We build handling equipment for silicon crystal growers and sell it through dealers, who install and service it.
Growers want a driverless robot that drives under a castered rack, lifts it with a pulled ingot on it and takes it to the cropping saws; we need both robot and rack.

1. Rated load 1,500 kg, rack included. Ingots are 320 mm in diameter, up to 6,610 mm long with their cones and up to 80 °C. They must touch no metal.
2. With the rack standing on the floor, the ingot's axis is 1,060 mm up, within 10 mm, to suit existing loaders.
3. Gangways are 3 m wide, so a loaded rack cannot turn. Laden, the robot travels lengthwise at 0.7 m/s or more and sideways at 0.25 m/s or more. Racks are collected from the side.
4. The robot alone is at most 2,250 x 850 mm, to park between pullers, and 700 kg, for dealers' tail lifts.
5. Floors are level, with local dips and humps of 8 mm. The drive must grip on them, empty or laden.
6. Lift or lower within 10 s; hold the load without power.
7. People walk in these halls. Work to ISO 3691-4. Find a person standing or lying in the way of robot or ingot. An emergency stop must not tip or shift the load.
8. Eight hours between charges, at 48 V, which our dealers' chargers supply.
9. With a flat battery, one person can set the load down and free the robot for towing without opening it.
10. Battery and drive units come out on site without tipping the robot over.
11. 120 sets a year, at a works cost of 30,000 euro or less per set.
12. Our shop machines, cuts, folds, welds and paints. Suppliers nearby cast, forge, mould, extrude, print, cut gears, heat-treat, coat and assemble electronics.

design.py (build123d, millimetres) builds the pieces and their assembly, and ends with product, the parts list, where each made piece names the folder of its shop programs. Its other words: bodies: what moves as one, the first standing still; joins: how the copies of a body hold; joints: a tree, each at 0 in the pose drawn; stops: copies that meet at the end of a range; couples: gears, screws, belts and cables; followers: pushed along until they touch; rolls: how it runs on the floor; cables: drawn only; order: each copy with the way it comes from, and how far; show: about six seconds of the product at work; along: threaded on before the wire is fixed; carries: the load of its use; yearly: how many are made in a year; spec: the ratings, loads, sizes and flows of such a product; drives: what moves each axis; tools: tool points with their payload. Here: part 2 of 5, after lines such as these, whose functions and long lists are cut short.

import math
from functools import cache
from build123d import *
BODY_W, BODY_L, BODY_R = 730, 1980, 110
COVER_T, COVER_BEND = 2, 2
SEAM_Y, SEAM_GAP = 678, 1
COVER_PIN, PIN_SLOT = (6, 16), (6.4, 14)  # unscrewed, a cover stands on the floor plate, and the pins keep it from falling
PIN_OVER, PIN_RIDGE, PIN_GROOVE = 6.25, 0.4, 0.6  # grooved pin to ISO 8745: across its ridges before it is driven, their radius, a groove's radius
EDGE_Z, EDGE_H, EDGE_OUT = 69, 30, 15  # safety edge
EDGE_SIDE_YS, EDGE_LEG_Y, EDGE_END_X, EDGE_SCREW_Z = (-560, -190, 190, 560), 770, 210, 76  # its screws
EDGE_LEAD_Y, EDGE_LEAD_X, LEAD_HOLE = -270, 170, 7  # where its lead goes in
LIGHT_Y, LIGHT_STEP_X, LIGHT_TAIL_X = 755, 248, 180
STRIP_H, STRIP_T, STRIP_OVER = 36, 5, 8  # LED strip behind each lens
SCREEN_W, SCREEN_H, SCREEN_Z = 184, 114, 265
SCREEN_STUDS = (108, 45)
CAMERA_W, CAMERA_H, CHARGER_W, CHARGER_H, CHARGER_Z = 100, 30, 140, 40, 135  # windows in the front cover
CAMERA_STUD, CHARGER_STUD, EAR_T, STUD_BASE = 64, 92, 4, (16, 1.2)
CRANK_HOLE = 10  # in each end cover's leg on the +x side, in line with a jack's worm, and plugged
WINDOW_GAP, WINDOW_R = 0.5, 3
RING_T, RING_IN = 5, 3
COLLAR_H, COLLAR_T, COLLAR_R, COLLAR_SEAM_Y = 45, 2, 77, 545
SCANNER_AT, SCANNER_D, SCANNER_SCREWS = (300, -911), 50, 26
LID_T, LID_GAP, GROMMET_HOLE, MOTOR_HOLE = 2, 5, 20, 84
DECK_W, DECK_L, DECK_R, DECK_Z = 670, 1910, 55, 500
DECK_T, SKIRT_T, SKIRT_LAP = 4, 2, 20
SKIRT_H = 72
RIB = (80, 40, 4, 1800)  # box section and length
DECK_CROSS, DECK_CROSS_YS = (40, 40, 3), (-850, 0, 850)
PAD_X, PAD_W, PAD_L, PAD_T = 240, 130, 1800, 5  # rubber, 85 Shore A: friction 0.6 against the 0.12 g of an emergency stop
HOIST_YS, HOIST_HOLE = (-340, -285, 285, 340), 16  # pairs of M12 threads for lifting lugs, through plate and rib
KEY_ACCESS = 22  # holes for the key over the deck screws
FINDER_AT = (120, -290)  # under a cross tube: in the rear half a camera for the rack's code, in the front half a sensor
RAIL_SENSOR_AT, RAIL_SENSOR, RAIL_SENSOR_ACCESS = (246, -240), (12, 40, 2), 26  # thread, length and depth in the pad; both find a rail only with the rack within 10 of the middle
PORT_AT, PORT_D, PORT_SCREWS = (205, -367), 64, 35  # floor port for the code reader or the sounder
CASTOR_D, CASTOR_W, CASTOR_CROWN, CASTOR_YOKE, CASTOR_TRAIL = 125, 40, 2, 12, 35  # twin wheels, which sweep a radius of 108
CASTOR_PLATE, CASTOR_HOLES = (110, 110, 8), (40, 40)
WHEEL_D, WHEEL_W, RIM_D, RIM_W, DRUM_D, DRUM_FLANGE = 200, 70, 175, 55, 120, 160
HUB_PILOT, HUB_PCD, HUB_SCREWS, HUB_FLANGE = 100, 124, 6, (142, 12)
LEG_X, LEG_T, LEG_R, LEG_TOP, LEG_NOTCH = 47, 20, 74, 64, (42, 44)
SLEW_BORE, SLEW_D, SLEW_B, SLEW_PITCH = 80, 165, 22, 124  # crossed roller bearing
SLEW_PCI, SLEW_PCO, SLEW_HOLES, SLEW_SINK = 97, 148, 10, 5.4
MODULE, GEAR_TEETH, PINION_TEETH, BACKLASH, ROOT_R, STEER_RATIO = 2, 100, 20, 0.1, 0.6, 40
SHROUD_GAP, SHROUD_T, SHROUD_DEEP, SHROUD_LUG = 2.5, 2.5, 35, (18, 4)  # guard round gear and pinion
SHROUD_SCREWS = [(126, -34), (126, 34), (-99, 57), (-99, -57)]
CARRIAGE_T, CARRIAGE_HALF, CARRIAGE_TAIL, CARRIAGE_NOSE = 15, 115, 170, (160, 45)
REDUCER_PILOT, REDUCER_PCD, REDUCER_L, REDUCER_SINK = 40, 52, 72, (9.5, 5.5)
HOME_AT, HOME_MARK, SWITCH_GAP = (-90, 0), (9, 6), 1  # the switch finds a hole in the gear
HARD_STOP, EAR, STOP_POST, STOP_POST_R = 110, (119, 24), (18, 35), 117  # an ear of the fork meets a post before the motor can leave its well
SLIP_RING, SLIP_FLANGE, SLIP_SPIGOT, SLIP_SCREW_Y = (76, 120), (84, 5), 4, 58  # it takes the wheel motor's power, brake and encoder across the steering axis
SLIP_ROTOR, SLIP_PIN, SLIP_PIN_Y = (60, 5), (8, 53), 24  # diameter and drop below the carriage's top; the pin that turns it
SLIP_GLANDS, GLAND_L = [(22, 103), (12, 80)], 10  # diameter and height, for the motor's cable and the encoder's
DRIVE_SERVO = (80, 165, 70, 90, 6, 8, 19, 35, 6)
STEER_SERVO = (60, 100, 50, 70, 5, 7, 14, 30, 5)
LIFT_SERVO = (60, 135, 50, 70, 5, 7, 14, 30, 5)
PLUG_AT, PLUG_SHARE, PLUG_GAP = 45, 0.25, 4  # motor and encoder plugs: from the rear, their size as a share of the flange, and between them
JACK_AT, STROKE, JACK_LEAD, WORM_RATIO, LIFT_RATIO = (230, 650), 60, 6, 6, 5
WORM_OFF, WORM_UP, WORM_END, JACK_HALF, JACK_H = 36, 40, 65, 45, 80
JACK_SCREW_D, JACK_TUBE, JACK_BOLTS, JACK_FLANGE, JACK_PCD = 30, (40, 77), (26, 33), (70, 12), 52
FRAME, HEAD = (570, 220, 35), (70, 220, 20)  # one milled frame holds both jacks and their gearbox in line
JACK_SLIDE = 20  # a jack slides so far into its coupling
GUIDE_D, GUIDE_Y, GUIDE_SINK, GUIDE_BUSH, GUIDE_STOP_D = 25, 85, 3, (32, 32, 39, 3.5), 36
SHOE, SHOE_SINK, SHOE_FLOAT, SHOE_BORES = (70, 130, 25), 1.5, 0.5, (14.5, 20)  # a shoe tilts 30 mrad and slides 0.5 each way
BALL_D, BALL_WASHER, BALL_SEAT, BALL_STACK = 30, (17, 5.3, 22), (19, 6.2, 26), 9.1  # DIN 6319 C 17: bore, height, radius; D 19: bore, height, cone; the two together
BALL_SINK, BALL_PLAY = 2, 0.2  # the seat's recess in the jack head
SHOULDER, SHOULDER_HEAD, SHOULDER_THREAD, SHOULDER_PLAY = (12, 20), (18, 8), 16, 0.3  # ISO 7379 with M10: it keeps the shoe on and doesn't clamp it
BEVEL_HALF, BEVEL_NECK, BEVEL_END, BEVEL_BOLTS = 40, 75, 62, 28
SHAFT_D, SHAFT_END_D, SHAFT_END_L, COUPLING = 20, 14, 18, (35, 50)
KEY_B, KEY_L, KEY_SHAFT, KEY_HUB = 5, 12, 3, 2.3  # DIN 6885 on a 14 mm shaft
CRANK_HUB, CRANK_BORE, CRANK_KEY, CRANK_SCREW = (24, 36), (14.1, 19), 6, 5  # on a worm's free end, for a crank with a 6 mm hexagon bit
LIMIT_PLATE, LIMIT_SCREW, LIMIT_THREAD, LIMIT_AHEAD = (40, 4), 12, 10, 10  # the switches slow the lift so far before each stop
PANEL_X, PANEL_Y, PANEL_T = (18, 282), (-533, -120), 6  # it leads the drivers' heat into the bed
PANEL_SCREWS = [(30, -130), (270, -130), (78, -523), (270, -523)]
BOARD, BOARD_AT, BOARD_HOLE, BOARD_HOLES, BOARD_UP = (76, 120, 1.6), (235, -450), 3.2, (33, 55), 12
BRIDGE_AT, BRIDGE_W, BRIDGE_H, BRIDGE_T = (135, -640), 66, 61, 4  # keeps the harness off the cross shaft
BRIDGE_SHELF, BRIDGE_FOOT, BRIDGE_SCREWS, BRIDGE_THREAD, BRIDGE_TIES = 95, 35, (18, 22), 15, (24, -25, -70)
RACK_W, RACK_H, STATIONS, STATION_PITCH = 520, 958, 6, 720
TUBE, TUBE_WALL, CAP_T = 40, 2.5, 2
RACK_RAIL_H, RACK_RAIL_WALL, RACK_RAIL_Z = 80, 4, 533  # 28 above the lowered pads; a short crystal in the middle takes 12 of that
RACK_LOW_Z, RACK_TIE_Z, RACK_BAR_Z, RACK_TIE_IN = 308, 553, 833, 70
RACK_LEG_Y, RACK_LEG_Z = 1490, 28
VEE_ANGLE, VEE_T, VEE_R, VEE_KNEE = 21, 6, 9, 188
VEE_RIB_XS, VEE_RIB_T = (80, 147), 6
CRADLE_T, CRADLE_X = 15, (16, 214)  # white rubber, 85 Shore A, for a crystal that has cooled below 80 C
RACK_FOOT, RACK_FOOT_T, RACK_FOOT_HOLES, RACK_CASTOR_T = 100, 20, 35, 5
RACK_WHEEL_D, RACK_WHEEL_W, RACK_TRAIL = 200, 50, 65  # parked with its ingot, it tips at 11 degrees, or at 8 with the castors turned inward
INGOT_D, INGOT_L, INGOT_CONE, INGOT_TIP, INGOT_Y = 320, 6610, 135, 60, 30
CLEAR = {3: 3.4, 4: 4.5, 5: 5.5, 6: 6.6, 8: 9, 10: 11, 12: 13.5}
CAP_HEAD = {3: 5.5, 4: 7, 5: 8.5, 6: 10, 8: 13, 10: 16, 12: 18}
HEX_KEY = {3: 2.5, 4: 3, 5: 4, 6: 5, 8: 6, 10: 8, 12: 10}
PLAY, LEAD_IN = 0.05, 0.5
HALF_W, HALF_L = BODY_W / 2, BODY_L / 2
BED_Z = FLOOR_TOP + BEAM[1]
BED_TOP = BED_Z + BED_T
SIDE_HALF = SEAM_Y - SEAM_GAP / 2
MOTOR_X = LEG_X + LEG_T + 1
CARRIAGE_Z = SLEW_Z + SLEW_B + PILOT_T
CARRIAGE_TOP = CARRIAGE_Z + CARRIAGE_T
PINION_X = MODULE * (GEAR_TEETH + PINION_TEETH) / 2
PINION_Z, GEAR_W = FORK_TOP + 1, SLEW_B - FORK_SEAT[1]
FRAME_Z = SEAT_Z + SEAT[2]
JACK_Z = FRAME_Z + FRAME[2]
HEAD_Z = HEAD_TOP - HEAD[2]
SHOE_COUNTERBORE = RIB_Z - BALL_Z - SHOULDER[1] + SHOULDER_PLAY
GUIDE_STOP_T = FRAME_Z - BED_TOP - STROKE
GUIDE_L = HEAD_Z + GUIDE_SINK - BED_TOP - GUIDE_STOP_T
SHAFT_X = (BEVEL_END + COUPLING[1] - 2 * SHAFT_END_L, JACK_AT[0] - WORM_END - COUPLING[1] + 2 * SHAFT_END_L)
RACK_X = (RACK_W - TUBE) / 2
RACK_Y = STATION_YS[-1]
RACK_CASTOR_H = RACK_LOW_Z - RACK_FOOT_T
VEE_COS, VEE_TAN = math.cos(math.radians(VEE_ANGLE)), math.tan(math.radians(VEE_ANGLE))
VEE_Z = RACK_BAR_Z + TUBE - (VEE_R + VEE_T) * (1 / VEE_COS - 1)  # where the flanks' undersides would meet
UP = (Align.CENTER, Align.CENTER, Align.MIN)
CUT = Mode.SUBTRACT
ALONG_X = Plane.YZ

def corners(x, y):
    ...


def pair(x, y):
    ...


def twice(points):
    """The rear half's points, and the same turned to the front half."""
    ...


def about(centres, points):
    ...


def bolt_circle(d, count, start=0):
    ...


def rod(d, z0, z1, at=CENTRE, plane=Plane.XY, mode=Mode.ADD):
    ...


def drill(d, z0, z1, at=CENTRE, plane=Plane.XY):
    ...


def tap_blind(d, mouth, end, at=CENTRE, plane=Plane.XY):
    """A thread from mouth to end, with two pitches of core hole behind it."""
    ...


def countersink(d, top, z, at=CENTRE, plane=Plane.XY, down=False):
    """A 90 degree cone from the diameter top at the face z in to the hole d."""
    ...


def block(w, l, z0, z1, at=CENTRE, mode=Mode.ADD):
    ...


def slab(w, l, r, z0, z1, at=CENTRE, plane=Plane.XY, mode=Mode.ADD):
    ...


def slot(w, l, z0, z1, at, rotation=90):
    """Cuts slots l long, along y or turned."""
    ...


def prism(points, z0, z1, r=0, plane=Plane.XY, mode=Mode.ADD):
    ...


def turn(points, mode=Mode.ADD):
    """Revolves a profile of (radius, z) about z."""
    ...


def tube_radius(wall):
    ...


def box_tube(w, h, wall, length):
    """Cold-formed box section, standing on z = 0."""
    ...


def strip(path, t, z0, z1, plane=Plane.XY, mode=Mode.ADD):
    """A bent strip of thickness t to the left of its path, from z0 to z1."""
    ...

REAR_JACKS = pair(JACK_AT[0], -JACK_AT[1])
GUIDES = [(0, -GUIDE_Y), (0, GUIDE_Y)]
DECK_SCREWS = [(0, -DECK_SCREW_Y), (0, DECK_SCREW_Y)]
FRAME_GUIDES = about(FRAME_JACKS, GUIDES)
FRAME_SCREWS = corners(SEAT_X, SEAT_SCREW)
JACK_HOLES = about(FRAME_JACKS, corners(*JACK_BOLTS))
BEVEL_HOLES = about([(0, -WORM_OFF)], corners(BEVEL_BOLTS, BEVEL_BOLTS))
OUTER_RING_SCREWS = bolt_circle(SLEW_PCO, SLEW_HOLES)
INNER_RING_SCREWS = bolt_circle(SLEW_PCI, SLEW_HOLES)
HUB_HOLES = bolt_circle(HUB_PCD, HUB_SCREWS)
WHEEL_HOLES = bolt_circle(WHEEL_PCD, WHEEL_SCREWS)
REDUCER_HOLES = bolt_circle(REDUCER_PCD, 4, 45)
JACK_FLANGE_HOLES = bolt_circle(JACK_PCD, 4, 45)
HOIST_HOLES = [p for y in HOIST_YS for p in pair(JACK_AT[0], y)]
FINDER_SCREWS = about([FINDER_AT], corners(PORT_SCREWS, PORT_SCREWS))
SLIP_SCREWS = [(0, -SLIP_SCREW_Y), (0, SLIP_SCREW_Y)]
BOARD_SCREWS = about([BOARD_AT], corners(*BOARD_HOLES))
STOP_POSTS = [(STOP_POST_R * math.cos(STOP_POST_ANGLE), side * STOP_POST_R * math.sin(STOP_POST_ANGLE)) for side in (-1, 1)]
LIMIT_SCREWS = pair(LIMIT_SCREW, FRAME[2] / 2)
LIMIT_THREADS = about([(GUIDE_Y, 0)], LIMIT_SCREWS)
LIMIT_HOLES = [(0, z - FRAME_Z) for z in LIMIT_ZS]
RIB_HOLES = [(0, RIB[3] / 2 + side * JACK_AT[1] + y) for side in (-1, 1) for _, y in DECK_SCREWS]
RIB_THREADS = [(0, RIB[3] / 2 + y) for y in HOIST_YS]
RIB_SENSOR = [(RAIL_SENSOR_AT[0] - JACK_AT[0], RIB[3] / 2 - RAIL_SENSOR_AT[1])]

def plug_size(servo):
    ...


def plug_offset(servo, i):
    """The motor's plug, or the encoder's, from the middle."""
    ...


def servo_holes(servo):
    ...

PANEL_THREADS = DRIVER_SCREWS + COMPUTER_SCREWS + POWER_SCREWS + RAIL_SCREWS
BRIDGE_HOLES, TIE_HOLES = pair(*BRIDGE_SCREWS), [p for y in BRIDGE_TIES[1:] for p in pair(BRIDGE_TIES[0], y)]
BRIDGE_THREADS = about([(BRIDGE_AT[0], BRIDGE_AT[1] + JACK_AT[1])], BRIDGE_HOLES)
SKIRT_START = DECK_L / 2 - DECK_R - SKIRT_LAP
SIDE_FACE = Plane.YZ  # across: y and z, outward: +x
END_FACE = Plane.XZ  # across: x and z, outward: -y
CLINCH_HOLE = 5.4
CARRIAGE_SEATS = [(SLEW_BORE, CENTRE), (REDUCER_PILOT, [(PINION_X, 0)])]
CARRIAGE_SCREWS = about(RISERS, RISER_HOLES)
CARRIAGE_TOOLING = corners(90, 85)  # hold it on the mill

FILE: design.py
@cache
def make_carriage():
    half, tail, (nose_x, nose_y) = CARRIAGE_HALF, CARRIAGE_TAIL, CARRIAGE_NOSE
    slant = nose_x + nose_y - half
    with BuildPart() as plate:
        prism([(nose_x, nose_y), (slant, half), (-half, half), (-half, -tail), (half, -tail), (half, -slant), (nose_x, -nose_y)], 0, CARRIAGE_T, 10)
        drill(CLEAR[12], 0, CARRIAGE_T, CARRIAGE_SCREWS)
        for d, at in CARRIAGE_SEATS:
            drill(d, 0, CARRIAGE_T, at)
            countersink(d, d + 2 * LEAD_IN, 0, at, down=True)
        drill(CLEAR[5], 0, CARRIAGE_T, INNER_RING_SCREWS + about([(PINION_X, 0)], REDUCER_HOLES) + CARRIAGE_TOOLING)
        drill(REDUCER_SINK[0], 0, REDUCER_SINK[1], about([(PINION_X, 0)], REDUCER_HOLES))
        drill(8, 0, CARRIAGE_T, [HOME_AT])
        drill(CLEAR[10], 0, CARRIAGE_T, STOP_POSTS)
        drill(5, 0, CARRIAGE_T, SHROUD_SCREWS + SLIP_SCREWS)
    return plate.part


STOP_POST_THREAD = 20


@cache
def make_stop_post():
    with BuildPart() as post:
        rod(STOP_POST[0], 0, STOP_POST[1])
        chamfer(post.edges().filter_by(GeomType.CIRCLE), LEAD_IN)
        tap_blind(10, STOP_POST[1], STOP_POST[1] - STOP_POST_THREAD)
    return post.part


@cache
def make_gear_guard():
    """Hangs under the carriage, whose underside is z = 0."""
    gear, pinion = [MODULE * (teeth + 2) + 2 * SHROUD_GAP for teeth in (GEAR_TEETH, PINION_TEETH)]
    cup = [(PINION_X, 0)]
    with BuildPart() as shroud:
        rod(gear + 2 * SHROUD_T, PINION_Z - CARRIAGE_Z, 0)
        rod(pinion + 2 * SHROUD_T, -SHROUD_DEEP, 0, cup)
        rod(SHROUD_LUG[0], -SHROUD_LUG[1], 0, SHROUD_SCREWS)
        drill(gear, -SHROUD_DEEP, 0)
        drill(pinion, SHROUD_T - SHROUD_DEEP, 0, cup)
        drill(6, -SHROUD_DEEP, 0, cup)  # for the key and the grease nozzle
        drill(CLEAR[5], -SHROUD_LUG[1], 0, SHROUD_SCREWS)
    return shroud.part


# ---------------------------------------------------------------- lift and deck

JACK_SLOTS = pair(JACK_AT[0] + JACK_SLIDE / 2, 0)  # the inner end of each locates its jack


@cache
def make_jack_frame():
    t, bush = FRAME[2], GUIDE_BUSH[0]
    with BuildPart() as frame:
        block(*FRAME[:2], 0, t)
        slot(JACK_TUBE[0], JACK_TUBE[0] + JACK_SLIDE, 0, t, JACK_SLOTS, rotation=0)
        drill(bush, 0, t, FRAME_GUIDES)
        countersink(bush, bush + 2 * LEAD_IN, t, FRAME_GUIDES)
        drill(CLEAR[8], 0, t, JACK_HOLES + BEVEL_HOLES)
        drill(CLEAR[10], 0, t, FRAME_SCREWS)
        tap_blind(6, t, t - BRIDGE_THREAD, BRIDGE_THREADS)
        tap_blind(5, FRAME[0] / 2, FRAME[0] / 2 - LIMIT_THREAD, LIMIT_THREADS, ALONG_X)
    return frame.part


HEAD_SINKS = {8: (14, 9), 10: (17, 10.5)}  # counterbores: diameter and depth


@cache
def make_jack_head():
    with BuildPart() as head:
        block(*HEAD[:2], 0, HEAD[2])
        for d, at in ((8, JACK_FLANGE_HOLES), (10, GUIDES)):
            drill(CLEAR[d], 0, HEAD[2], at)
            drill(HEAD_SINKS[d][0], HEAD[2], HEAD[2] - HEAD_SINKS[d][1], at)
        drill(GUIDE_D, 0, GUIDE_SINK, GUIDES)
        drill(BALL_D + BALL_PLAY, HEAD[2] - BALL_SINK, HEAD[2])
        drill(10, 0, HEAD[2])
    return head.part


@cache
def make_deck_shoe():
    t = SHOE[2]
    with BuildPart() as shoe:
        block(*SHOE[:2], 0, t)
        drill(SHOE_BORES[0], 0, t)
        drill(SHOE_BORES[1], t - SHOE_COUNTERBORE, t)
        drill(BALL_D + 2 * SHOE_FLOAT, 0, SHOE_SINK)
        drill(12, 0, t, DECK_SCREWS)
    return shoe.part


GUIDE_THREAD = 20


@cache
def make_guide_shaft():
    r = (GUIDE_D - PLAY) / 2
    with BuildPart() as shaft:
        turn([(0, 0), (r - 1, 0), (r, 1), (r, GUIDE_L - 1), (r - 1, GUIDE_L), (0, GUIDE_L)])
        tap_blind(10, 0, GUIDE_THREAD)
        tap_blind(10, GUIDE_L, GUIDE_L - GUIDE_THREAD)
    return shaft.part


@cache
def make_guide_stop():
    with BuildPart() as stop:
        rod(GUIDE_STOP_D, 0, GUIDE_STOP_T)
        chamfer(stop.edges().filter_by(GeomType.CIRCLE), LEAD_IN)
        drill(CLEAR[10], 0, GUIDE_STOP_T)
        drill(HEAD_SINKS[10][0], 0, HEAD_SINKS[10][1])
    return stop.part


SHAFT_L = SHAFT_X[1] - SHAFT_X[0]
SHAFT_KEY_ZS = (SHAFT_END_L / 2, SHAFT_L - SHAFT_END_L / 2)
SHAFT_FIT = SHAFT_END_D - 0.02


@cache
def make_cross_shaft():
    with BuildPart() as shaft:
        rod(SHAFT_FIT, 0, SHAFT_L)
        chamfer(shaft.edges().filter_by(GeomType.CIRCLE), LEAD_IN)
        rod(SHAFT_D, SHAFT_END_L, SHAFT_L - SHAFT_END_L)
        with BuildSketch(ALONG_X.offset(SHAFT_END_D / 2 - KEY_SHAFT)):
            with Locations(*[(0, z) for z in SHAFT_KEY_ZS]):
                SlotOverall(KEY_L, KEY_B, rotation=90)
        extrude(amount=KEY_B, mode=CUT)
    return shaft.part


CRANK_SLOT_L, CRANK_SCREW_AT = 2 * SHAFT_END_L, [(0, SHAFT_END_L / 2)]  # the slot for the worm's key is open at the hub's end


@cache
def make_crank_hub():
    d, length = CRANK_HUB
    with BuildPart() as hub:
        rod(d, 0, length)
        chamfer(hub.edges().filter_by(GeomType.CIRCLE), LEAD_IN)
        drill(CRANK_BORE[0], 0, CRANK_BORE[1])
        countersink(CRANK_BORE[0], CRANK_BORE[0] + 2 * LEAD_IN, 0, down=True)
        key_socket(CRANK_KEY, length, length - CRANK_BORE[1])
        countersink(CRANK_KEY, 2 * CRANK_KEY, length)
        with BuildSketch(ALONG_X):
            SlotOverall(CRANK_SLOT_L, KEY_B, rotation=90)
        extrude(amount=d, mode=CUT)
        drill(CRANK_SCREW, 0, d, CRANK_SCREW_AT, END_FACE)
    return hub.part


@cache
def make_limit_plate():
    width, t = LIMIT_PLATE
    low, high = BED_TOP + 1, JACK_Z - 5
    with BuildPart() as plate:
        slab(width, high - low, 4, 0, t, [(0, (low + high) / 2 - FRAME_Z)])
        drill(CLEAR[5], 0, t, LIMIT_SCREWS)
        drill(8, 0, t, LIMIT_HOLES)
    return plate.part


@cache
def make_deck_plate():
    with BuildPart() as plate:
        slab(DECK_W - 2 * SKIRT_T, DECK_L - 2 * SKIRT_T, DECK_R - SKIRT_T, 0, DECK_T)
        drill(KEY_ACCESS, 0, DECK_T, about(twice(REAR_JACKS), DECK_SCREWS))
        drill(12, 0, DECK_T, HOIST_HOLES)
        drill(PORT_D, 0, DECK_T, [FINDER_AT])
        drill(4, 0, DECK_T, FINDER_SCREWS)
        drill(18, 0, DECK_T, twice([FINDER_AT])[1:])
        drill(RAIL_SENSOR[0], 0, DECK_T, twice([RAIL_SENSOR_AT]))
    return plate.part


SKIRT_PATH = [(-DECK_W / 2, SKIRT_START - 0.2), (-DECK_W / 2, -DECK_L / 2, DECK_R - SKIRT_T), (DECK_W / 2, -DECK_L / 2, DECK_R - SKIRT_T), (DECK_W / 2, -SKIRT_START - 0.2)]


@cache
def make_deck_skirt():
    with BuildPart() as skirt:
        strip(SKIRT_PATH, SKIRT_T, 0, SKIRT_H)
    return skirt.part


@cache
def make_deck_rib():
    with BuildPart() as rib:
        add(box_tube(*RIB))
        drill(CLEAR[12], 0, RIB[1], RIB_HOLES, END_FACE)
        drill(KEY_ACCESS, 0, -RIB[1], RIB_HOLES, END_FACE)
        drill(12, 0, -RIB[1], RIB_THREADS, END_FACE)
        drill(RAIL_SENSOR[0], 0, -RIB[1], RIB_SENSOR, END_FACE)
        drill(RAIL_SENSOR_ACCESS, 0, RIB[1], RIB_SENSOR, END_FACE)
    return rib.part


DECK_CROSS_L = 2 * JACK_AT[0] - RIB[0]


@cache
def make_deck_cross_tube():
    return box_tube(*DECK_CROSS, DECK_CROSS_L)


@cache
def make_deck_pad():
    x = JACK_AT[0] - PAD_X
    with BuildPart() as pad:
        slab(PAD_W, PAD_L, 15, 0, PAD_T)
        drill(KEY_ACCESS, 0, PAD_T, about([(x, -JACK_AT[1]), (x, JACK_AT[1])], DECK_SCREWS))
        drill(HOIST_HOLE, 0, PAD_T, [(x, y) for y in HOIST_YS])
        drill(RAIL_SENSOR[0] + 4, 0, PAD_T, [(RAIL_SENSOR_AT[0] - PAD_X, RAIL_SENSOR_AT[1])])
    return pad.part


# ---------------------------------------------------------------- electrics that the maker makes

STANDOFF_HOLE = 4.2


@cache
def make_electrical_plate():
    with BuildPart() as plate:
        slab(PANEL_X[1] - PANEL_X[0], PANEL_Y[1] - PANEL_Y[0], 6, 0, PANEL_T, [(sum(PANEL_X) / 2, sum(PANEL_Y) / 2)])
        drill(CLEAR[6], 0, PANEL_T, PANEL_SCREWS)
        drill(4, 0, PANEL_T, PANEL_THREADS)
        drill(STANDOFF_HOLE, 0, PANEL_T, BOARD_SCREWS)
        drill(GROMMET_HOLE, 0, PANEL_T, [PORT_AT])
    return plate.part


BRIDGE_PATH = [(-BRIDGE_SHELF, BRIDGE_H), (0, BRIDGE_H, BRIDGE_T), (0, 0, BRIDGE_T), (BRIDGE_FOOT, 0)]


@cache
def make_cable_bridge():
    with BuildPart() as bridge:
        strip(BRIDGE_PATH, BRIDGE_T, -BRIDGE_W / 2, BRIDGE_W / 2, ALONG_X)
        drill(CLEAR[6], 0, BRIDGE_T, BRIDGE_HOLES)
        drill(CLEAR[6], BRIDGE_H, BRIDGE_H + BRIDGE_T, TIE_HOLES)
    return bridge.part


@cache
def make_interface_board():
    with BuildPart() as board:
        block(*BOARD[:2], 0, BOARD[2])
        drill(BOARD_HOLE, 0, BOARD[2], corners(*BOARD_HOLES))
    return board.part


# ---------------------------------------------------------------- rack

RACK_LENGTHS = {
    "Rack corner post": RACK_H - CAP_T - RACK_LOW_Z,
    "Rack upright": RACK_H - CAP_T - RACK_RAIL_Z - RACK_RAIL_H,
    "Rack leg": RACK_RAIL_Z - RACK_LEG_Z - CAP_T,
    "Rack cross tube": RACK_W - 2 * TUBE,
    "Rack side tube": RACK_Y - RACK_LEG_Y - TUBE,
}
RACK_RAIL = (TUBE, RACK_RAIL_H, RACK_RAIL_WALL, 2 * RACK_Y - TUBE)


@cache
def make_rack_rail():
    return box_tube(*RACK_RAIL)


@cache
def make_rack_corner_post():
    return box_tube(TUBE, TUBE, TUBE_WALL, RACK_LENGTHS["Rack corner post"])


@cache
def make_rack_upright():
    return box_tube(TUBE, TUBE, TUBE_WALL, RACK_LENGTHS["Rack upright"])


@cache
def make_rack_leg():
    return box_tube(TUBE, TUBE, TUBE_WALL, RACK_LENGTHS["Rack leg"])


@cache
def make_rack_cross_tube():
    return box_tube(TUBE, TUBE, TUBE_WALL, RACK_LENGTHS["Rack cross tube"])


@cache
def make_rack_side_tube():
    return box_tube(TUBE, TUBE, TUBE_WALL, RACK_LENGTHS["Rack side tube"])


@cache
def make_tube_cap():
    with BuildPart() as cap:
        slab(TUBE, TUBE, tube_radius(TUBE_WALL), 0, CAP_T)
    return cap.part


@cache
def make_castor_pad():
    with BuildPart() as pad:
        slab(RACK_FOOT, RACK_FOOT, 8, 0, RACK_FOOT_T)
        drill(8, 0, RACK_FOOT_T, corners(RACK_FOOT_HOLES, RACK_FOOT_HOLES))
    return pad.part


VEE_END, VEE_RISE = RACK_X - TUBE / 2, VEE_KNEE * VEE_TAN
VEE_PATH = [(-VEE_END, VEE_RISE), (-VEE_KNEE, VEE_RISE, VEE_R), (0, 0, VEE_R), (VEE_KNEE, VEE_RISE, VEE_R), (VEE_END, VEE_RISE)]
CRADLE_KNEE = VEE_KNEE - VEE_T * math.tan(math.radians(VEE_ANGLE / 2))
CRADLE_PATH = [(CRADLE_X[0], CRADLE_X[0] * VEE_TAN + VEE_T / VEE_COS), (CRADLE_KNEE, VEE_RISE + VEE_T, VEE_R + VEE_T), (CRADLE_X[1], VEE_RISE + VEE_T)]


@cache
def make_cradle_vee():
    with BuildPart() as vee:
        strip(VEE_PATH, VEE_T, -TUBE / 2, TUBE / 2, END_FACE)
    return vee.part


@cache
def make_cradle_pad():
    with BuildPart() as pad:
        strip(CRADLE_PATH, CRADLE_T, -TUBE / 2, TUBE / 2, END_FACE)
    return pad.part


def rib_height(x):
    return VEE_Z + x * VEE_TAN - RACK_BAR_Z - TUBE


def cradle_rib(x):
    half = VEE_RIB_T / 2
    with BuildPart() as rib:
        prism([(-half, 0), (half, 0), (half, rib_height(x + half)), (-half, rib_height(x - half))], -TUBE / 2, TUBE / 2, plane=END_FACE)
    return rib.part


@cache
def make_short_cradle_rib():
    return cradle_rib(VEE_RIB_XS[0])


@cache
def make_tall_cradle_rib():
    return cradle_rib(VEE_RIB_XS[1])


# ---------------------------------------------------------------- bought: fasteners

def key_socket(flats, top, deep):
    with BuildSketch(Plane.XY.offset(top)) as hexagon:
        RegularPolygon(flats / 2, 6, major_radius=False)
    extrude(hexagon.sketch, -deep, mode=CUT)


def hexagon_bar(flats, z0, z1, plane=Plane.XY):
    with BuildSketch(plane.offset(z0)) as hexagon:
        RegularPolygon(flats / 2, 6, major_radius=False)
    extrude(hexagon.sketch, z1 - z0, dir=plane.z_dir)


def shank(d, length):
    return [(0, -length), (d / 2 - 0.5, -length), (d / 2, 0.5 - length)]


@cache
def make_cap_screw(d, length):
    r = CAP_HEAD[d] / 2
    with BuildPart() as screw:
        turn([*shank(d, length), (d / 2, 0), (r, 0), (r, 0.9 * d), (r - 0.1 * d, d), (0, d)])
        key_socket(HEX_KEY[d], d, 0.55 * d)
    return screw.part


@cache
def make_button_screw(d, length):
    r, high = 0.95 * d, 0.55 * d
    with BuildPart() as screw:
        turn([*shank(d, length), (d / 2, 0), (r, 0), (r, 0.15 * high), (0.8 * r, 0.6 * high), (0.45 * r, high), (0, high)])
        key_socket(HEX_KEY[d - 1] if d > 3 else 2, high, 0.6 * high)
    return screw.part


@cache
def make_sunk_screw(d, length):
    r = 1.12 * d
    with BuildPart() as screw:
        turn([*shank(d, length), (d / 2, d / 2 - r), (r, 0), (0, 0)])
        key_socket(HEX_KEY[d - 1], 0, 0.4 * d)
    return screw.part


@cache
def make_set_screw(d, length):
    with BuildPart() as screw:
        turn([*shank(d, length), (d / 2, 0), (0, 0)])
        key_socket(d / 2, 0, 0.4 * d)
    return screw.part


@cache
def make_shoulder_screw():
    """The shoulder stands on z = 0."""
    (d, length), (head, high), neck = SHOULDER, SHOULDER_HEAD, 3
    with BuildPart() as screw:
        turn([*shank(10, SHOULDER_THREAD), (5, -neck), (4, -neck), (4, 0), (d / 2, 0), (d / 2, length),
              (head / 2, length), (head / 2, length + high - 1), (head / 2 - 1, length + high), (0, length + high)])
        key_socket(6, length + high, 5)
    return screw.part


@cache
def make_spherical_washer():
    """Hangs from its flat face."""
    bore, high, r = BALL_WASHER
    with BuildPart() as washer:
        rod(BALL_D, -high, 0)
        with Locations((0, 0, math.sqrt(r ** 2 - bore ** 2 / 4) - high)):
            Sphere(r, mode=Mode.INTERSECT)
        drill(bore, -high, 0)
    return washer.part


@cache
def make_conical_seat():
    bore, high, cone = BALL_SEAT
    with BuildPart() as seat:
        turn([(bore / 2, 0), (BALL_D / 2, 0), (BALL_D / 2, high), (cone / 2, high), (bore / 2, high - (cone - bore) / 2 * math.tan(math.radians(30)))])
    return seat.part


@cache
def make_hexagon_bolt(d, length, flats, high):
    with BuildPart() as bolt:
        turn([*shank(d, length), (d / 2, 0), (0, 0)])
        hexagon_bar(flats, 0, high)
    return bolt.part


@cache
def make_nut(d, flats, high):
    with BuildPart() as nut:
        hexagon_bar(flats, 0, high)
        drill(d, 0, high)
    return nut.part


@cache
def make_clinch_nut():
    with BuildPart() as nut:
        rod(7.9, 0, 2)
        rod(CLINCH_HOLE, -0.9, 0)
        drill(4, -0.9, 2)
    return nut.part


@cache
def make_board_standoff():
    with BuildPart() as standoff:
        rod(STANDOFF_HOLE, 0, BOARD_UP)
        drill(3, 0, BOARD_UP)
    return standoff.part


@cache
def make_lid_standoff():
    with BuildPart() as standoff:
        hexagon_bar(8, 0, COLLAR_H)
        rod(5, -8, 0)
        drill(5, COLLAR_H - 12, COLLAR_H)
    return standoff.part


@cache
def make_weld_stud():
    with BuildPart() as stud:
        rod(STUD_BASE[0], 0, STUD_BASE[1])
        rod(4, STUD_BASE[1], 12)
    return stud.part


@cache
def make_grommet(panel):
    with BuildPart() as grommet:
        r = GROMMET_HOLE / 2
        turn([(r - 3, -2), (r, -2), (r + 1, 0), (r, 0), (r, panel), (r + 3, panel), (r + 2, panel + 2), (r - 3, panel + 2)])
    return grommet.part


@cache
def make_crank_plug():
    with BuildPart() as plug:
        r = CRANK_HOLE / 2
        turn([(0, 1.5), (r + 1, 1.5), (r + 2, 0), (r, 0), (r, -COVER_T), (r + 0.7, -COVER_T), (r - 1, -COVER_T - 3), (0, -COVER_T - 3)])
    return plug.part


WASHER_T = 1.2


@cache
def make_pinion_washer():
    with BuildPart() as washer:
        rod(20, 0, WASHER_T)
        drill(5.3, 0, WASHER_T)
    return washer.part


@cache
def make_key():
    with BuildPart() as key:
        with BuildSketch():
            SlotOverall(KEY_L, KEY_B)
        extrude(amount=KEY_B)
    return key.part


@cache
def make_cover_pin():
    d, length = COVER_PIN
    with BuildPart() as pin:
        rod(d, 0, length)
        chamfer(pin.edges().sort_by(Axis.Z)[-1], 0.1 * d)
        for side in (-17, 17):  # the grooves taper out at half the length; the ridges beside them grip the drilled hole
            with PolarLocations(PIN_OVER / 2 - PIN_RIDGE, 3, start_angle=side):
                Cone(PIN_RIDGE, 0.6 * PIN_RIDGE, length / 2, align=UP)
        with PolarLocations(d / 2, 3):
            Cone(PIN_GROOVE, PIN_GROOVE / 3, length / 2, align=UP, mode=CUT)
    return pin.part


@cache
def make_bush(bore, outside, length, flange, flange_t):
    """Flanged bronze bush: the flange stands on z = 0, the body goes down."""
    with BuildPart() as bush:
        turn([(bore / 2, flange_t), (flange / 2, flange_t), (flange / 2, 0), (outside / 2, 0), (outside / 2, flange_t - length + LEAD_IN),
              (outside / 2 - LEAD_IN, flange_t - length), (bore / 2, flange_t - length)])
    return bush.part

# ---------------------------------------------------------------- bought: motors, gearing and bearings
# A motor and the gearbox that it plugs into share their origin: the motor's flange face, with the motor toward +z.

def key_bar(d, width, z0, z1, mode=Mode.ADD):
    """A key, or its way in a hub, on the +x side of a shaft of diameter d."""
    block(width, width, z0, z1, [(d / 2 - 0.6 * width + width / 2 + (0.3 if mode == CUT else 0), 0)], mode)


def rotor_profile(servo, gap):
    frame, length, _, _, _, _, shaft, _, _ = servo
    r, journal = 0.27 * frame + gap, shaft / 2 + 1 + gap
    return [(journal, -3), (journal, 18 - gap), (r, 18 - gap), (r, 0.6 * length + gap), (journal, 0.6 * length + gap),
            (journal, length - 14 - gap), (r, length - 14 - gap), (r, length - 10 + gap), (0, length - 10 + gap), (0, -3)]


@cache
def make_servo_case(servo):
    frame, length, pilot, _, screw, flange_t, _, _, _ = servo
    with BuildPart() as case:
        slab(frame, frame, 4, 0, length - 22)
        slab(frame - 4, frame - 4, 0.3 * frame, length - 22, length)  # encoder cap
        drill(CAP_HEAD[screw] + 8, flange_t, length, servo_holes(servo))  # flutes for the key
        rod(pilot - PLAY, -3, 0)
        drill(CLEAR[screw], 0, flange_t, servo_holes(servo))
        plug = plug_size(servo)
        block(plug, plug, length - PLUG_AT, length - 23, [((frame + plug) / 2, plug_offset(servo, i)) for i in (0, 1)])
        turn(rotor_profile(servo, PLAY), CUT)
    return case.part


@cache
def make_servo_rotor(servo):
    shaft, shaft_l, key = servo[6:]
    with BuildPart() as rotor:
        turn(rotor_profile(servo, 0))
        rod(shaft, -shaft_l, -3)
        key_bar(shaft, key, 2 - shaft_l, -8)
    return rotor.part


def input_profile(servo, reach, gap):
    hub, end = servo[6] / 2 + 5 + gap, -servo[7] - 3
    return [(0, -5 + gap), (hub, -5 + gap), (hub, end + 4 + gap), (hub + 3, end + 4 + gap), (hub + 3, end - gap), (6 + gap, end - gap), (6 + gap, -reach - gap), (0, -reach - gap)]


@cache
def make_gearbox_input(servo, reach):
    """Keyed hub for the motor's shaft, with the first pinion."""
    shaft, shaft_l, key = servo[6:]
    with BuildPart() as hub:
        turn(input_profile(servo, reach, 0))
        drill(shaft, -shaft_l, 0)
        key_bar(shaft, key, -shaft_l, 0, CUT)
    return hub.part


def motor_seat(servo, reach):
    drill(servo[2], -3.5, 0)
    drill(servo[6] + 10 + 2 * PLAY, -5, 0)
    turn(input_profile(servo, reach, PLAY), CUT)
    drill(servo[4], -SERVO_THREAD, 0, servo_holes(servo))


SERVO_THREAD, HUB_REACH, PLANET_REACH = 14, 75, 50
HUB_FACE = LEG_X - MOTOR_X
DRUM_FACE, DRUM_END = RIM_W - WHEEL_W / 2 - MOTOR_X, -WHEEL_W / 2 - MOTOR_X
HUB_BACK = HUB_FACE - HUB_FLANGE[1]
HUB_CASE_HOLES = [(y, x) for x, y in HUB_HOLES]


def spindle_profile(gap):
    """The fixed spindle with its pair of wheel bearings, and its bore for the planet carrier."""
    return [(0, HUB_BACK), (40 + gap, HUB_BACK), (40 + gap, -46 + gap), (50 + gap, -46 + gap), (50 + gap, -80 - gap), (40 + gap, -80 - gap),
            (40 + gap, -90 - gap), (30 - gap, -90 - gap), (30 - gap, -52 - gap), (0, -52 - gap)]


@cache
def make_hub_case():
    with BuildPart() as case:
        rod(HUB_PILOT - PLAY, HUB_FACE, 0)
        rod(HUB_FLANGE[0], HUB_BACK, HUB_FACE)
        turn(spindle_profile(0))
        motor_seat(DRIVE_SERVO, HUB_REACH)
        drill(8, HUB_BACK, HUB_FACE, HUB_CASE_HOLES)
    return case.part


@cache
def make_hub_drum():
    with BuildPart() as drum:
        rod(DRUM_D - PLAY, DRUM_END, DRUM_FACE)
        chamfer(drum.edges().group_by(Axis.Z)[0], 1)
        rod(DRUM_FLANGE, DRUM_FACE, HUB_BACK - 2)
        turn(spindle_profile(PLAY), CUT)
        drill(13, -HUB_REACH - 1, HUB_BACK)
        drill(8, DRUM_FACE, HUB_BACK, WHEEL_HOLES)
    return drum.part


@cache
def make_tyre():
    with BuildPart() as tyre:
        rod(WHEEL_D, 0, WHEEL_W)
        fillet(tyre.edges().filter_by(GeomType.CIRCLE), 5)
        drill(RIM_D + PLAY, 0, WHEEL_W)  # the bonding agent's film
    return tyre.part


PINION_TOP = PINION_Z + GEAR_W - CARRIAGE_TOP - REDUCER_L
PINION_END = PINION_TOP - GEAR_W + 0.5


def carrier_profile(gap):
    return [(0, -36 + gap), (22 + gap, -36 + gap), (22 + gap, -56 - gap), (10 + gap, -56 - gap), (10 + gap, PINION_TOP), (0, PINION_TOP)]


@cache
def make_planetary_case():
    with BuildPart() as case:
        slab(STEER_SERVO[0], STEER_SERVO[0], 4, -24, 0)
        rod(STEER_SERVO[0] + 2, -REDUCER_L, -24)
        rod(REDUCER_PILOT - PLAY, -REDUCER_L - 3, -REDUCER_L)
        motor_seat(STEER_SERVO, PLANET_REACH)
        turn(carrier_profile(PLAY), CUT)
        drill(5, -REDUCER_L, 13 - REDUCER_L, REDUCER_HOLES)
    return case.part


@cache
def make_planetary_output():
    with BuildPart() as output:
        turn(carrier_profile(0))
        drill(13, -PLANET_REACH - 1, 0)
        rod(SHAFT_FIT, PINION_END, PINION_TOP)
        key_bar(SHAFT_END_D, KEY_B, PINION_END + 2, PINION_TOP - 2)
        drill(5, PINION_END, PINION_END + 14)
    return output.part


def through_shaft(end, collar, gap=0, mode=Mode.ADD):
    """A shaft along x with a keyed 14 mm end on each side."""
    rod(SHAFT_D + 2 * gap, SHAFT_END_L - end, end - SHAFT_END_L, [collar], ALONG_X, mode)
    if mode == Mode.ADD:
        rod(SHAFT_FIT, -end, end, [collar], ALONG_X)
        top = collar[1] + SHAFT_END_D / 2 - KEY_SHAFT
        block(KEY_L, KEY_B, top, top + KEY_B, pair(end - SHAFT_END_L / 2, collar[0]))


@cache
def make_bevel_case():
    axis = (0, -BEVEL_NECK)
    with BuildPart() as case:
        block(2 * BEVEL_HALF, 2 * BEVEL_HALF, -BEVEL_NECK - BEVEL_HALF, BEVEL_HALF - BEVEL_NECK)
        chamfer(case.edges().filter_by(Axis.X), 3)
        slab(LIFT_SERVO[0], LIFT_SERVO[0], 4, BEVEL_HALF - BEVEL_NECK, 0)
        motor_seat(LIFT_SERVO, PLANET_REACH)
        through_shaft(BEVEL_END, axis, PLAY, CUT)
        drill(56, 7 - PLAY, 19 + PLAY, [axis], ALONG_X)
        drill(8, BEVEL_HALF, BEVEL_HALF - 13, about([(0, -BEVEL_NECK)], corners(BEVEL_BOLTS, BEVEL_BOLTS)), END_FACE)
    return case.part


@cache
def make_bevel_output():
    with BuildPart() as output:
        through_shaft(BEVEL_END, (0, 0))
        rod(55, 7, 19, plane=ALONG_X)  # crown wheel
    return output.part


JAW_ANGLE, JAW_BORE, JAW_GAP = 54, 18, 1


def jaws(count, z0, z1, mode=Mode.ADD):
    """So many of a coupling's jaws, evenly spaced from 45 degrees."""
    with BuildSketch(Plane.XY.offset(z0)) as sectors:
        with PolarLocations(0, count, 45):
            Triangle(b=COUPLING[0], c=COUPLING[0], A=JAW_ANGLE, align=(Align.CENTER, Align.MAX), rotation=90)
        Circle(COUPLING[0] / 2, mode=Mode.INTERSECT)
        Circle(JAW_BORE / 2, mode=CUT)
    extrude(sectors.sketch, z1 - z0, mode=mode)


@cache
def make_coupling_hub():
    d, length = COUPLING
    with BuildPart() as hub:
        rod(d, 0, SHAFT_END_L)
        chamfer(hub.edges().group_by(Axis.Z)[0], 1)
        jaws(2, SHAFT_END_L, length - SHAFT_END_L - JAW_GAP)
        drill(SHAFT_END_D, 0, SHAFT_END_L)
        key_bar(SHAFT_END_D, KEY_B, 0, SHAFT_END_L, CUT)
    return hub.part


@cache
def make_coupling_spider():
    d, length = COUPLING
    with BuildPart() as spider:
        rod(d - 1, SHAFT_END_L + JAW_GAP, length - SHAFT_END_L - JAW_GAP)
        jaws(4, 0, length, CUT)
        drill(JAW_BORE / 2, 0, length)
    return spider.part


WORM_AXIS, WORM_R = (-WORM_OFF, WORM_UP), 12
WORM_WHEEL_R = WORM_OFF - WORM_R - 0.5


def worm_wheel_profile(gap):
    """The bronze wheel with its threaded hub, between two thrust bearings."""
    r, hub, bore = WORM_WHEEL_R + gap, 20 + gap, JACK_SCREW_D / 2 + PLAY - gap
    return [(bore, 14 - gap), (hub, 14 - gap), (hub, 30 - gap), (r, 30 - gap), (r, 50 + gap), (hub, 50 + gap), (hub, 66 + gap), (bore, 66 + gap)]


@cache
def make_jack_housing():
    with BuildPart() as housing:
        slab(2 * JACK_HALF, 2 * JACK_HALF, 8, 0, 16)
        rod(2 * JACK_HALF - 6, 16, JACK_H - 12)
        rod(56, JACK_H - 12, JACK_H)
        rod(44, -JACK_HALF, JACK_HALF, [WORM_AXIS], ALONG_X)
        rod(JACK_TUBE[0] - PLAY, -JACK_TUBE[1], 0)
        drill(JACK_SCREW_D + 2 * PLAY, 2 - JACK_TUBE[1], JACK_H)
        turn(worm_wheel_profile(PLAY), CUT)
        through_shaft(WORM_END, WORM_AXIS, PLAY, CUT)
        drill(2 * (WORM_R + PLAY), -20 - PLAY, 20 + PLAY, [WORM_AXIS], ALONG_X)
        drill(8, 0, 14, corners(*JACK_BOLTS))
    return housing.part


@cache
def make_jack_worm():
    with BuildPart() as worm:
        through_shaft(WORM_END, WORM_AXIS)
        rod(2 * WORM_R, -20, 20, [WORM_AXIS], ALONG_X)
    return worm.part


@cache
def make_jack_wheel():
    with BuildPart() as wheel:
        turn(worm_wheel_profile(0))
    return wheel.part


JACK_TOP = HEAD_Z - JACK_Z


@cache
def make_jack_spindle():
    with BuildPart() as spindle:
        rod(JACK_SCREW_D, 6 - JACK_TUBE[1], JACK_TOP - JACK_FLANGE[1])
        rod(JACK_FLANGE[0], JACK_TOP - JACK_FLANGE[1], JACK_TOP)
        drill(8, JACK_TOP - JACK_FLANGE[1], JACK_TOP, JACK_FLANGE_HOLES)
    return spindle.part


ROLLER_HALF = 6.2


@cache
def make_slewing_outer_ring():
    p, h, c = SLEW_PITCH / 2 + 0.25, ROLLER_HALF, SLEW_B / 2
    with BuildPart() as ring:
        turn([(p, 0), (SLEW_D / 2 - 1, 0), (SLEW_D / 2, 1), (SLEW_D / 2, SLEW_B - 1), (SLEW_D / 2 - 1, SLEW_B), (p, SLEW_B), (p, c + h), (p + h, c), (p, c - h)])
        drill(CLEAR[5], 0, SLEW_B, OUTER_RING_SCREWS)
        drill(9.5, SLEW_B - SLEW_SINK, SLEW_B, OUTER_RING_SCREWS)
    return ring.part


@cache
def make_slewing_inner_ring():
    p, h, c, r = SLEW_PITCH / 2, ROLLER_HALF, SLEW_B / 2, SLEW_BORE / 2
    with BuildPart() as ring:
        turn([(r, 1), (r + 1, 0), (p - 0.25, 0), (p - 0.25, c - h), (p, c - h), (p + h, c), (p, c + h), (p - 0.25, c + h), (p - 0.25, SLEW_B), (r + 1, SLEW_B), (r, SLEW_B - 1)])
        drill(5, 0, SLEW_B, INNER_RING_SCREWS)
    return ring.part


def slip_rotor_profile(gap):
    """The drum of rings, with its bearings as one collar."""
    r, top = SLIP_ROTOR[0] / 2 + gap, SLIP_RING[1] - 10 + gap
    return [(0, -SLIP_ROTOR[1]), (r, -SLIP_ROTOR[1]), (r, 10 - gap), (r + 3, 10 - gap), (r + 3, top), (0, top)]


@cache
def make_slip_ring_stator():
    """Stands on the carriage, with its glands toward -y."""
    (d, high), (flange, t) = SLIP_RING, SLIP_FLANGE
    with BuildPart() as stator:
        rod(d, 0, high)
        chamfer(stator.edges().group_by(Axis.Z)[-1], 2)
        rod(flange, 0, t)
        slab(16, 2 * SLIP_SCREW_Y + 16, 6, 0, t)
        rod(SLEW_BORE - 2 * PLAY, -SLIP_SPIGOT, 0)
        for gland, z in SLIP_GLANDS:
            rod(gland, 0, d / 2 + GLAND_L, [(0, z)], END_FACE)
        turn(slip_rotor_profile(PLAY), CUT)
        drill(CLEAR[5], 0, t, SLIP_SCREWS)
    return stator.part


@cache
def make_slip_ring_rotor():
    with BuildPart() as rotor:
        turn(slip_rotor_profile(0))
        rod(SLIP_PIN[0], -SLIP_ROTOR[1] - SLIP_PIN[1], -SLIP_ROTOR[1], [(0, SLIP_PIN_Y)])
    return rotor.part


# ---------------------------------------------------------------- bought: castors, with the floor at z = 0

def king_pin(top, gap):
    """Ball race under a castor's plate, which holds the fork both ways."""
    return [(0, top), (18 + gap, top), (18 + gap, top - 8 + gap), (28 + gap, top - 8 + gap), (28 + gap, top - 16 - gap), (0, top - 16 - gap)]


CASTOR_AXLE = (-CASTOR_TRAIL, CASTOR_D / 2)
CASTOR_RACE_Z = BED_Z - CASTOR_PLATE[2] - 12
CASTOR_RECESS, CASTOR_FLOAT = 4, 0.2
CASTOR_TWIN = (CASTOR_YOKE + CASTOR_W) / 2 + 1


@cache
def make_castor_plate():
    with BuildPart() as plate:
        slab(*CASTOR_PLATE[:2], 10, BED_Z - CASTOR_PLATE[2], BED_Z)
        drill(CLEAR[10], BED_Z - CASTOR_PLATE[2], BED_Z, corners(*CASTOR_HOLES))
        rod(90, CASTOR_RACE_Z, BED_Z - CASTOR_PLATE[2])
        turn(king_pin(CASTOR_RACE_Z, 0))
    return plate.part


@cache
def make_castor_fork():
    y, z, crown, half = *CASTOR_AXLE, CASTOR_RACE_Z - 24, CASTOR_YOKE / 2
    hub = CASTOR_W / 2 - CASTOR_RECESS + CASTOR_FLOAT
    with BuildPart() as fork:
        rod(92, crown, CASTOR_RACE_Z - PLAY)
        turn(king_pin(CASTOR_RACE_Z, PLAY), CUT)
        prism([(-42, crown + 4), (40, crown + 4), (y + 22, z - 22), (y - 22, z - 22), (y - 22, z + 15)], -half, half, 3, ALONG_X)
        rod(30, hub - CASTOR_TWIN, CASTOR_TWIN - hub, [CASTOR_AXLE], ALONG_X)
        rod(20, -CASTOR_TWIN - hub, CASTOR_TWIN + hub, [CASTOR_AXLE], ALONG_X)
        for side in (-1, 1):
            rod(30, side * (CASTOR_TWIN + hub), side * (CASTOR_TWIN + hub + 3), [CASTOR_AXLE], ALONG_X)
    return fork.part


@cache
def make_castor_wheel():
    r, half = CASTOR_D / 2, CASTOR_W / 2
    with BuildPart() as wheel:
        with BuildSketch(Plane.XZ) as section:
            with BuildLine():
                ThreePointArc((r - CASTOR_CROWN, -half), (r, 0), (r - CASTOR_CROWN, half))
                Polyline((r - CASTOR_CROWN, half), (0, half), (0, -half), (r - CASTOR_CROWN, -half))
            make_face()
            fillet(section.vertices().group_by(Axis.X)[-1], 3)
        revolve(section.sketch, Axis.Z)
        drill(20 + 2 * PLAY, -half, half)
        for side in (-1, 1):
            drill(42, side * half, side * (half - CASTOR_RECESS))
    return wheel.part


RACK_AXLE, RACK_PIVOT, RACK_RACE_Z = (-RACK_TRAIL, RACK_WHEEL_D / 2), (62, 190), RACK_CASTOR_H - 22
ARM_X, ARM_T = RACK_WHEEL_W / 2 + 0.2, 6
PEDAL_PINS, PEDAL_REACH = [(-126, 202), (-160, 182)], 204  # kept short, so that two neighbours, 420 apart, swing past each other
CHEEK_RIVET = (25, 215)


@cache
def make_rack_castor_plate():
    under = RACK_CASTOR_H - RACK_CASTOR_T
    with BuildPart() as plate:
        slab(RACK_FOOT, RACK_FOOT, 8, under, RACK_CASTOR_H)
        drill(CLEAR[8], under, RACK_CASTOR_H, corners(RACK_FOOT_HOLES, RACK_FOOT_HOLES))
        rod(66, RACK_RACE_Z, under)
        turn(king_pin(RACK_RACE_Z, 0))
    return plate.part


@cache
def make_rack_castor_head():
    top, cheek = RACK_RACE_Z - PLAY, ARM_X + ARM_T
    with BuildPart() as head:
        rod(68, top - 36, top)
        fillet(head.edges().group_by(Axis.Z)[0], 8)
        prism([(15, top - 5), (80, top - 10), (80, top - 34), (15, top - 34)], -cheek, cheek, 8, ALONG_X)
        for x in (-cheek - ARM_T, cheek):
            prism([(-8, top - 5), (84, top - 10), (80, 168), (40, 176), (-8, 225)], x, x + ARM_T, 20, ALONG_X)
        for side in (-1, 1):
            rod(18, side * (cheek + ARM_T), side * (cheek + ARM_T + 3), [CHEEK_RIVET], ALONG_X)
        turn(king_pin(RACK_RACE_Z, PLAY), CUT)
        drill(14, -60, 60, [RACK_PIVOT], ALONG_X)
    return head.part


@cache
def make_rack_castor_arms():
    y, z = RACK_AXLE
    swing = [(y - 22, z - 12), (y + 8, z - 26), (80, 180), (62, 222), (2, 222), (y + 4, z + 44), (-112, 220), (-144, 200)]
    with BuildPart() as arms:
        for x in (-ARM_X - ARM_T, ARM_X):
            prism(swing, x, x + ARM_T, 10, ALONG_X)
        for x in (-ARM_X - ARM_T, ARM_X + ARM_T - 1):  # seam where the brake's arm meets the wheel's
            prism([(y + 4, z + 46), (y + 4, z + 43), (y - 36, z + 5), (y - 36, z + 8)], x, x + 1, plane=ALONG_X, mode=CUT)
        block(2 * ARM_X, 40, 214, 222, [(0, 30)])
        rod(14, -ARM_X - 2 * ARM_T - 3, ARM_X + 2 * ARM_T + 3, [RACK_PIVOT], ALONG_X)
        rod(20, -ARM_X - ARM_T - 12, ARM_X + ARM_T + 12, [RACK_AXLE], ALONG_X)
        ends = arms.edges().filter_by(GeomType.CIRCLE).group_by(Axis.X)
        fillet(ends[0] + ends[-1], 5)  # domed nuts
        for x in (-ARM_X - ARM_T - 6, ARM_X + ARM_T):
            hexagon_bar(27, x, x + 6, ALONG_X.shift_origin((0, y, z)))
        rod(12, -ARM_X - 2 * ARM_T - 2, ARM_X + 2 * ARM_T + 2, PEDAL_PINS[:1], ALONG_X)
    return arms.part


@cache
def make_rack_castor_pedal():
    cheek = ARM_X + ARM_T
    with BuildPart() as pedal:
        for x in (-cheek - 4, cheek):
            prism([(-110, 198), (-122, 220), (-176, 192), (-164, 168)], x, x + 4, 8, ALONG_X)
        strip([(-PEDAL_REACH, 164), (-170, 184, 4), (-156, 188)], 4, -cheek, cheek, ALONG_X)  # brake pedal
        strip([(-178, 212), (-150, 222, 4), (-120, 226)], 4, 1 - ARM_X, ARM_X - 1, ALONG_X)  # release pedal
        prism([(-158, 188), (-152, 188), (-144, 224), (-150, 224)], -12, 12, plane=ALONG_X)
        rod(10, -cheek - 7, cheek + 7, PEDAL_PINS[1:], ALONG_X)
        drill(12, -60, 60, PEDAL_PINS[:1], ALONG_X)
    return pedal.part


@cache
def make_rack_castor_wheel():
    with BuildPart() as wheel:
        rod(RACK_WHEEL_D, -RACK_WHEEL_W / 2, RACK_WHEEL_W / 2, [RACK_AXLE], ALONG_X)
        fillet(wheel.edges().filter_by(GeomType.CIRCLE), 5)
        drill(20 + 2 * PLAY, -RACK_WHEEL_W, RACK_WHEEL_W, [RACK_AXLE], ALONG_X)
    return wheel.part


@cache
def make_ingot():
    r, tip, half = INGOT_D / 2, INGOT_TIP / 2, INGOT_L / 2
    with BuildPart() as ingot:
        turn([(0, -half), (tip, -half), (r, INGOT_CONE - half), (r, half - INGOT_CONE), (tip, half), (0, half)])
    return ingot.part


# ---------------------------------------------------------------- bought: electrics
# Panel units have the cover's outer face at z = 0 and point outward along +z.

EDGE_R, EDGE_THREAD, EDGE_BUSH = 11, 8, (6, 3)  # a moulded bush takes the lead through the cover


@cache
def make_side_edge():
    with BuildPart() as edge:
        block(EDGE_OUT, 2 * SIDE_HALF, EDGE_Z - EDGE_H / 2, EDGE_Z + EDGE_H / 2, [(HALF_W + EDGE_OUT / 2, 0)])
        fillet(edge.edges().filter_by(Axis.Y).group_by(Axis.X)[-1], EDGE_R)
        drill(4, HALF_W, HALF_W + EDGE_THREAD, [(y, EDGE_SCREW_Z) for y in EDGE_SIDE_YS], SIDE_FACE)
        rod(EDGE_BUSH[0], HALF_W - EDGE_BUSH[1], HALF_W, [(EDGE_LEAD_Y, EDGE_SCREW_Z)], SIDE_FACE)
    return edge.part


@cache
def make_end_edge():
    with BuildPart() as edge:
        slab(BODY_W + 2 * EDGE_OUT, BODY_L + 2 * EDGE_OUT, BODY_R + EDGE_OUT, EDGE_Z - EDGE_H / 2, EDGE_Z + EDGE_H / 2)
        fillet(edge.edges().filter_by(Axis.Z, reverse=True), EDGE_R)
        slab(BODY_W, BODY_L, BODY_R, 0, 2 * EDGE_Z, mode=CUT)
        split(bisect_by=END_FACE.offset(SEAM_Y + SEAM_GAP / 2))
        drill(4, -HALF_W - EDGE_THREAD, HALF_W + EDGE_THREAD, [(-EDGE_LEG_Y, EDGE_SCREW_Z)], SIDE_FACE)
        drill(4, HALF_L, HALF_L + EDGE_THREAD, pair(EDGE_END_X, EDGE_SCREW_Z), END_FACE)
        rod(EDGE_BUSH[0], HALF_L - EDGE_BUSH[1], HALF_L, [(EDGE_LEAD_X, EDGE_SCREW_Z)], END_FACE)
    return edge.part


@cache
def make_led_strip():
    x, y = HALF_W - COVER_T, COVER_T - HALF_L
    with BuildPart() as led:
        strip([(LIGHT_TAIL_X - STRIP_OVER, y), (x, y, BODY_R - COVER_T - STRIP_T), (x, STRIP_OVER - LIGHT_Y)], STRIP_T, -STRIP_H / 2, STRIP_H / 2)
    return led.part


STOP_NECK, STOP_BACK = 13, 47


@cache
def make_stop_body():
    with BuildPart() as body:
        rod(29.5, 0, 11)
        rod(22, -STOP_NECK, 0)
        drill(18.1, 5, 11)
    return body.part


@cache
def make_stop_head():
    with BuildPart() as head:
        rod(40, 20, 39)
        fillet(head.edges().group_by(Axis.Z)[-1], 5)
        drill(6, 20, 39, bolt_circle(44, 12))  # flutes for the fingers
        rod(18, 10.2, 20)
    return head.part


@cache
def make_stop_contacts():
    with BuildPart() as contacts:
        slab(29.5, 29.5, 2, -STOP_NECK - 6, -STOP_NECK)
        block(20, 38, -STOP_BACK, -STOP_NECK - 6)
    return contacts.part


@cache
def make_stop_nut():
    with BuildPart() as nut:
        rod(29, 0, 6)
        drill(3, 0, 6, bolt_circle(29, 6))
        drill(22, 0, 6)
    return nut.part


KEY_BACK = 36


@cache
def make_panel_button():
    with BuildPart() as button:
        turn([(0, 1.5), (7.5, 1.5), (8, 2), (10, 2), (11, 0), (9.5, 0), (9.5, -24), (7, -24), (7, -KEY_BACK), (0, -KEY_BACK)])
    return button.part


@cache
def make_service_socket():
    with BuildPart() as socket:
        add(make_panel_button())
        block(5.2, 12.6, -9, 2, mode=CUT)  # USB type A
    return socket.part


@cache
def make_release_switch():
    with BuildPart() as switch:
        add(make_panel_button())
        block(2, 8, -14, 2, mode=CUT)  # keyhole
    return switch.part


@cache
def make_rescue_socket():
    with BuildPart() as socket:
        add(make_panel_button())
        drill(3, -10, 2, pair(3, 0))
    return socket.part


def window_unit(w, h, proud, deep, studs):
    """A unit whose face fills a window of the cover, with ears for the weld studs behind it."""
    ears = -COVER_T - STUD_BASE[1]
    with BuildPart() as unit:
        slab(w, h, WINDOW_R, -COVER_T, proud)
        slab(w + 6, h + 6, WINDOW_R, -deep, -COVER_T)
        for y in {y for _, y in studs}:
            block(2 * studs[1][0] + STUD_BASE[0], STUD_BASE[0], ears - EAR_T, ears, [(0, y)])
        drill(CLEAR[4], ears - EAR_T, ears, studs)
    return unit.part


SCREEN_DEEP, CAMERA_DEEP, CHARGER_DEEP = 38, 32, 42


@cache
def make_touch_screen():
    with BuildPart() as screen:
        add(window_unit(SCREEN_W, SCREEN_H, 1, SCREEN_DEEP, corners(*SCREEN_STUDS)))
        block(SCREEN_W - 16, SCREEN_H - 16, 0.4, 1, mode=CUT)
    return screen.part


@cache
def make_screen_glass():
    with BuildPart() as glass:
        block(SCREEN_W - 16, SCREEN_H - 16, 0.4, 1)
    return glass.part


@cache
def make_depth_camera():
    with BuildPart() as camera:
        add(window_unit(CAMERA_W, CAMERA_H, 0, CAMERA_DEEP, pair(CAMERA_STUD, 0)))
        drill(12, -1, 0, [(x, 0) for x in (-32, 0, 32)])
    return camera.part


@cache
def make_charge_block():
    with BuildPart() as unit:
        add(window_unit(CHARGER_W, CHARGER_H, 1, CHARGER_DEEP, pair(CHARGER_STUD, 0)))
        with Locations(*pair(CHARGER_W / 4, 0)):
            add(make_charge_contact(), mode=CUT)
    return unit.part


@cache
def make_charge_contact():
    with BuildPart() as contact:  # its foot is moulded into the block
        slab(50, 28, 3, -6, 5)
        slab(54, 32, 3, -10, -6)
    return contact.part


SCANNER_BASE, SCANNER_WINDOW = 50, (18, 38)  # it looks out over the antenna and under the lowered skirt


@cache
def make_scanner():
    """Hangs under the top ring, whose underside is z = 0."""
    top, r, (low, high) = RING_T + COLLAR_H - 2, SCANNER_D / 2, SCANNER_WINDOW
    with BuildPart() as scanner:
        slab(64, 64, 5, -SCANNER_BASE, 0)
        turn([(0, 0), (r, 0), (r, low - 1), (r - 3, low), (r - 1, high), (r, high), (r, top), (0, top)])
        drill(4, -8, 0, corners(SCANNER_SCREWS, SCANNER_SCREWS))
    return scanner.part


LOW_WINDOW = (4, 16)  # below the floor plate: its plane is 44 above the floor, and rises 1 degree on its way out
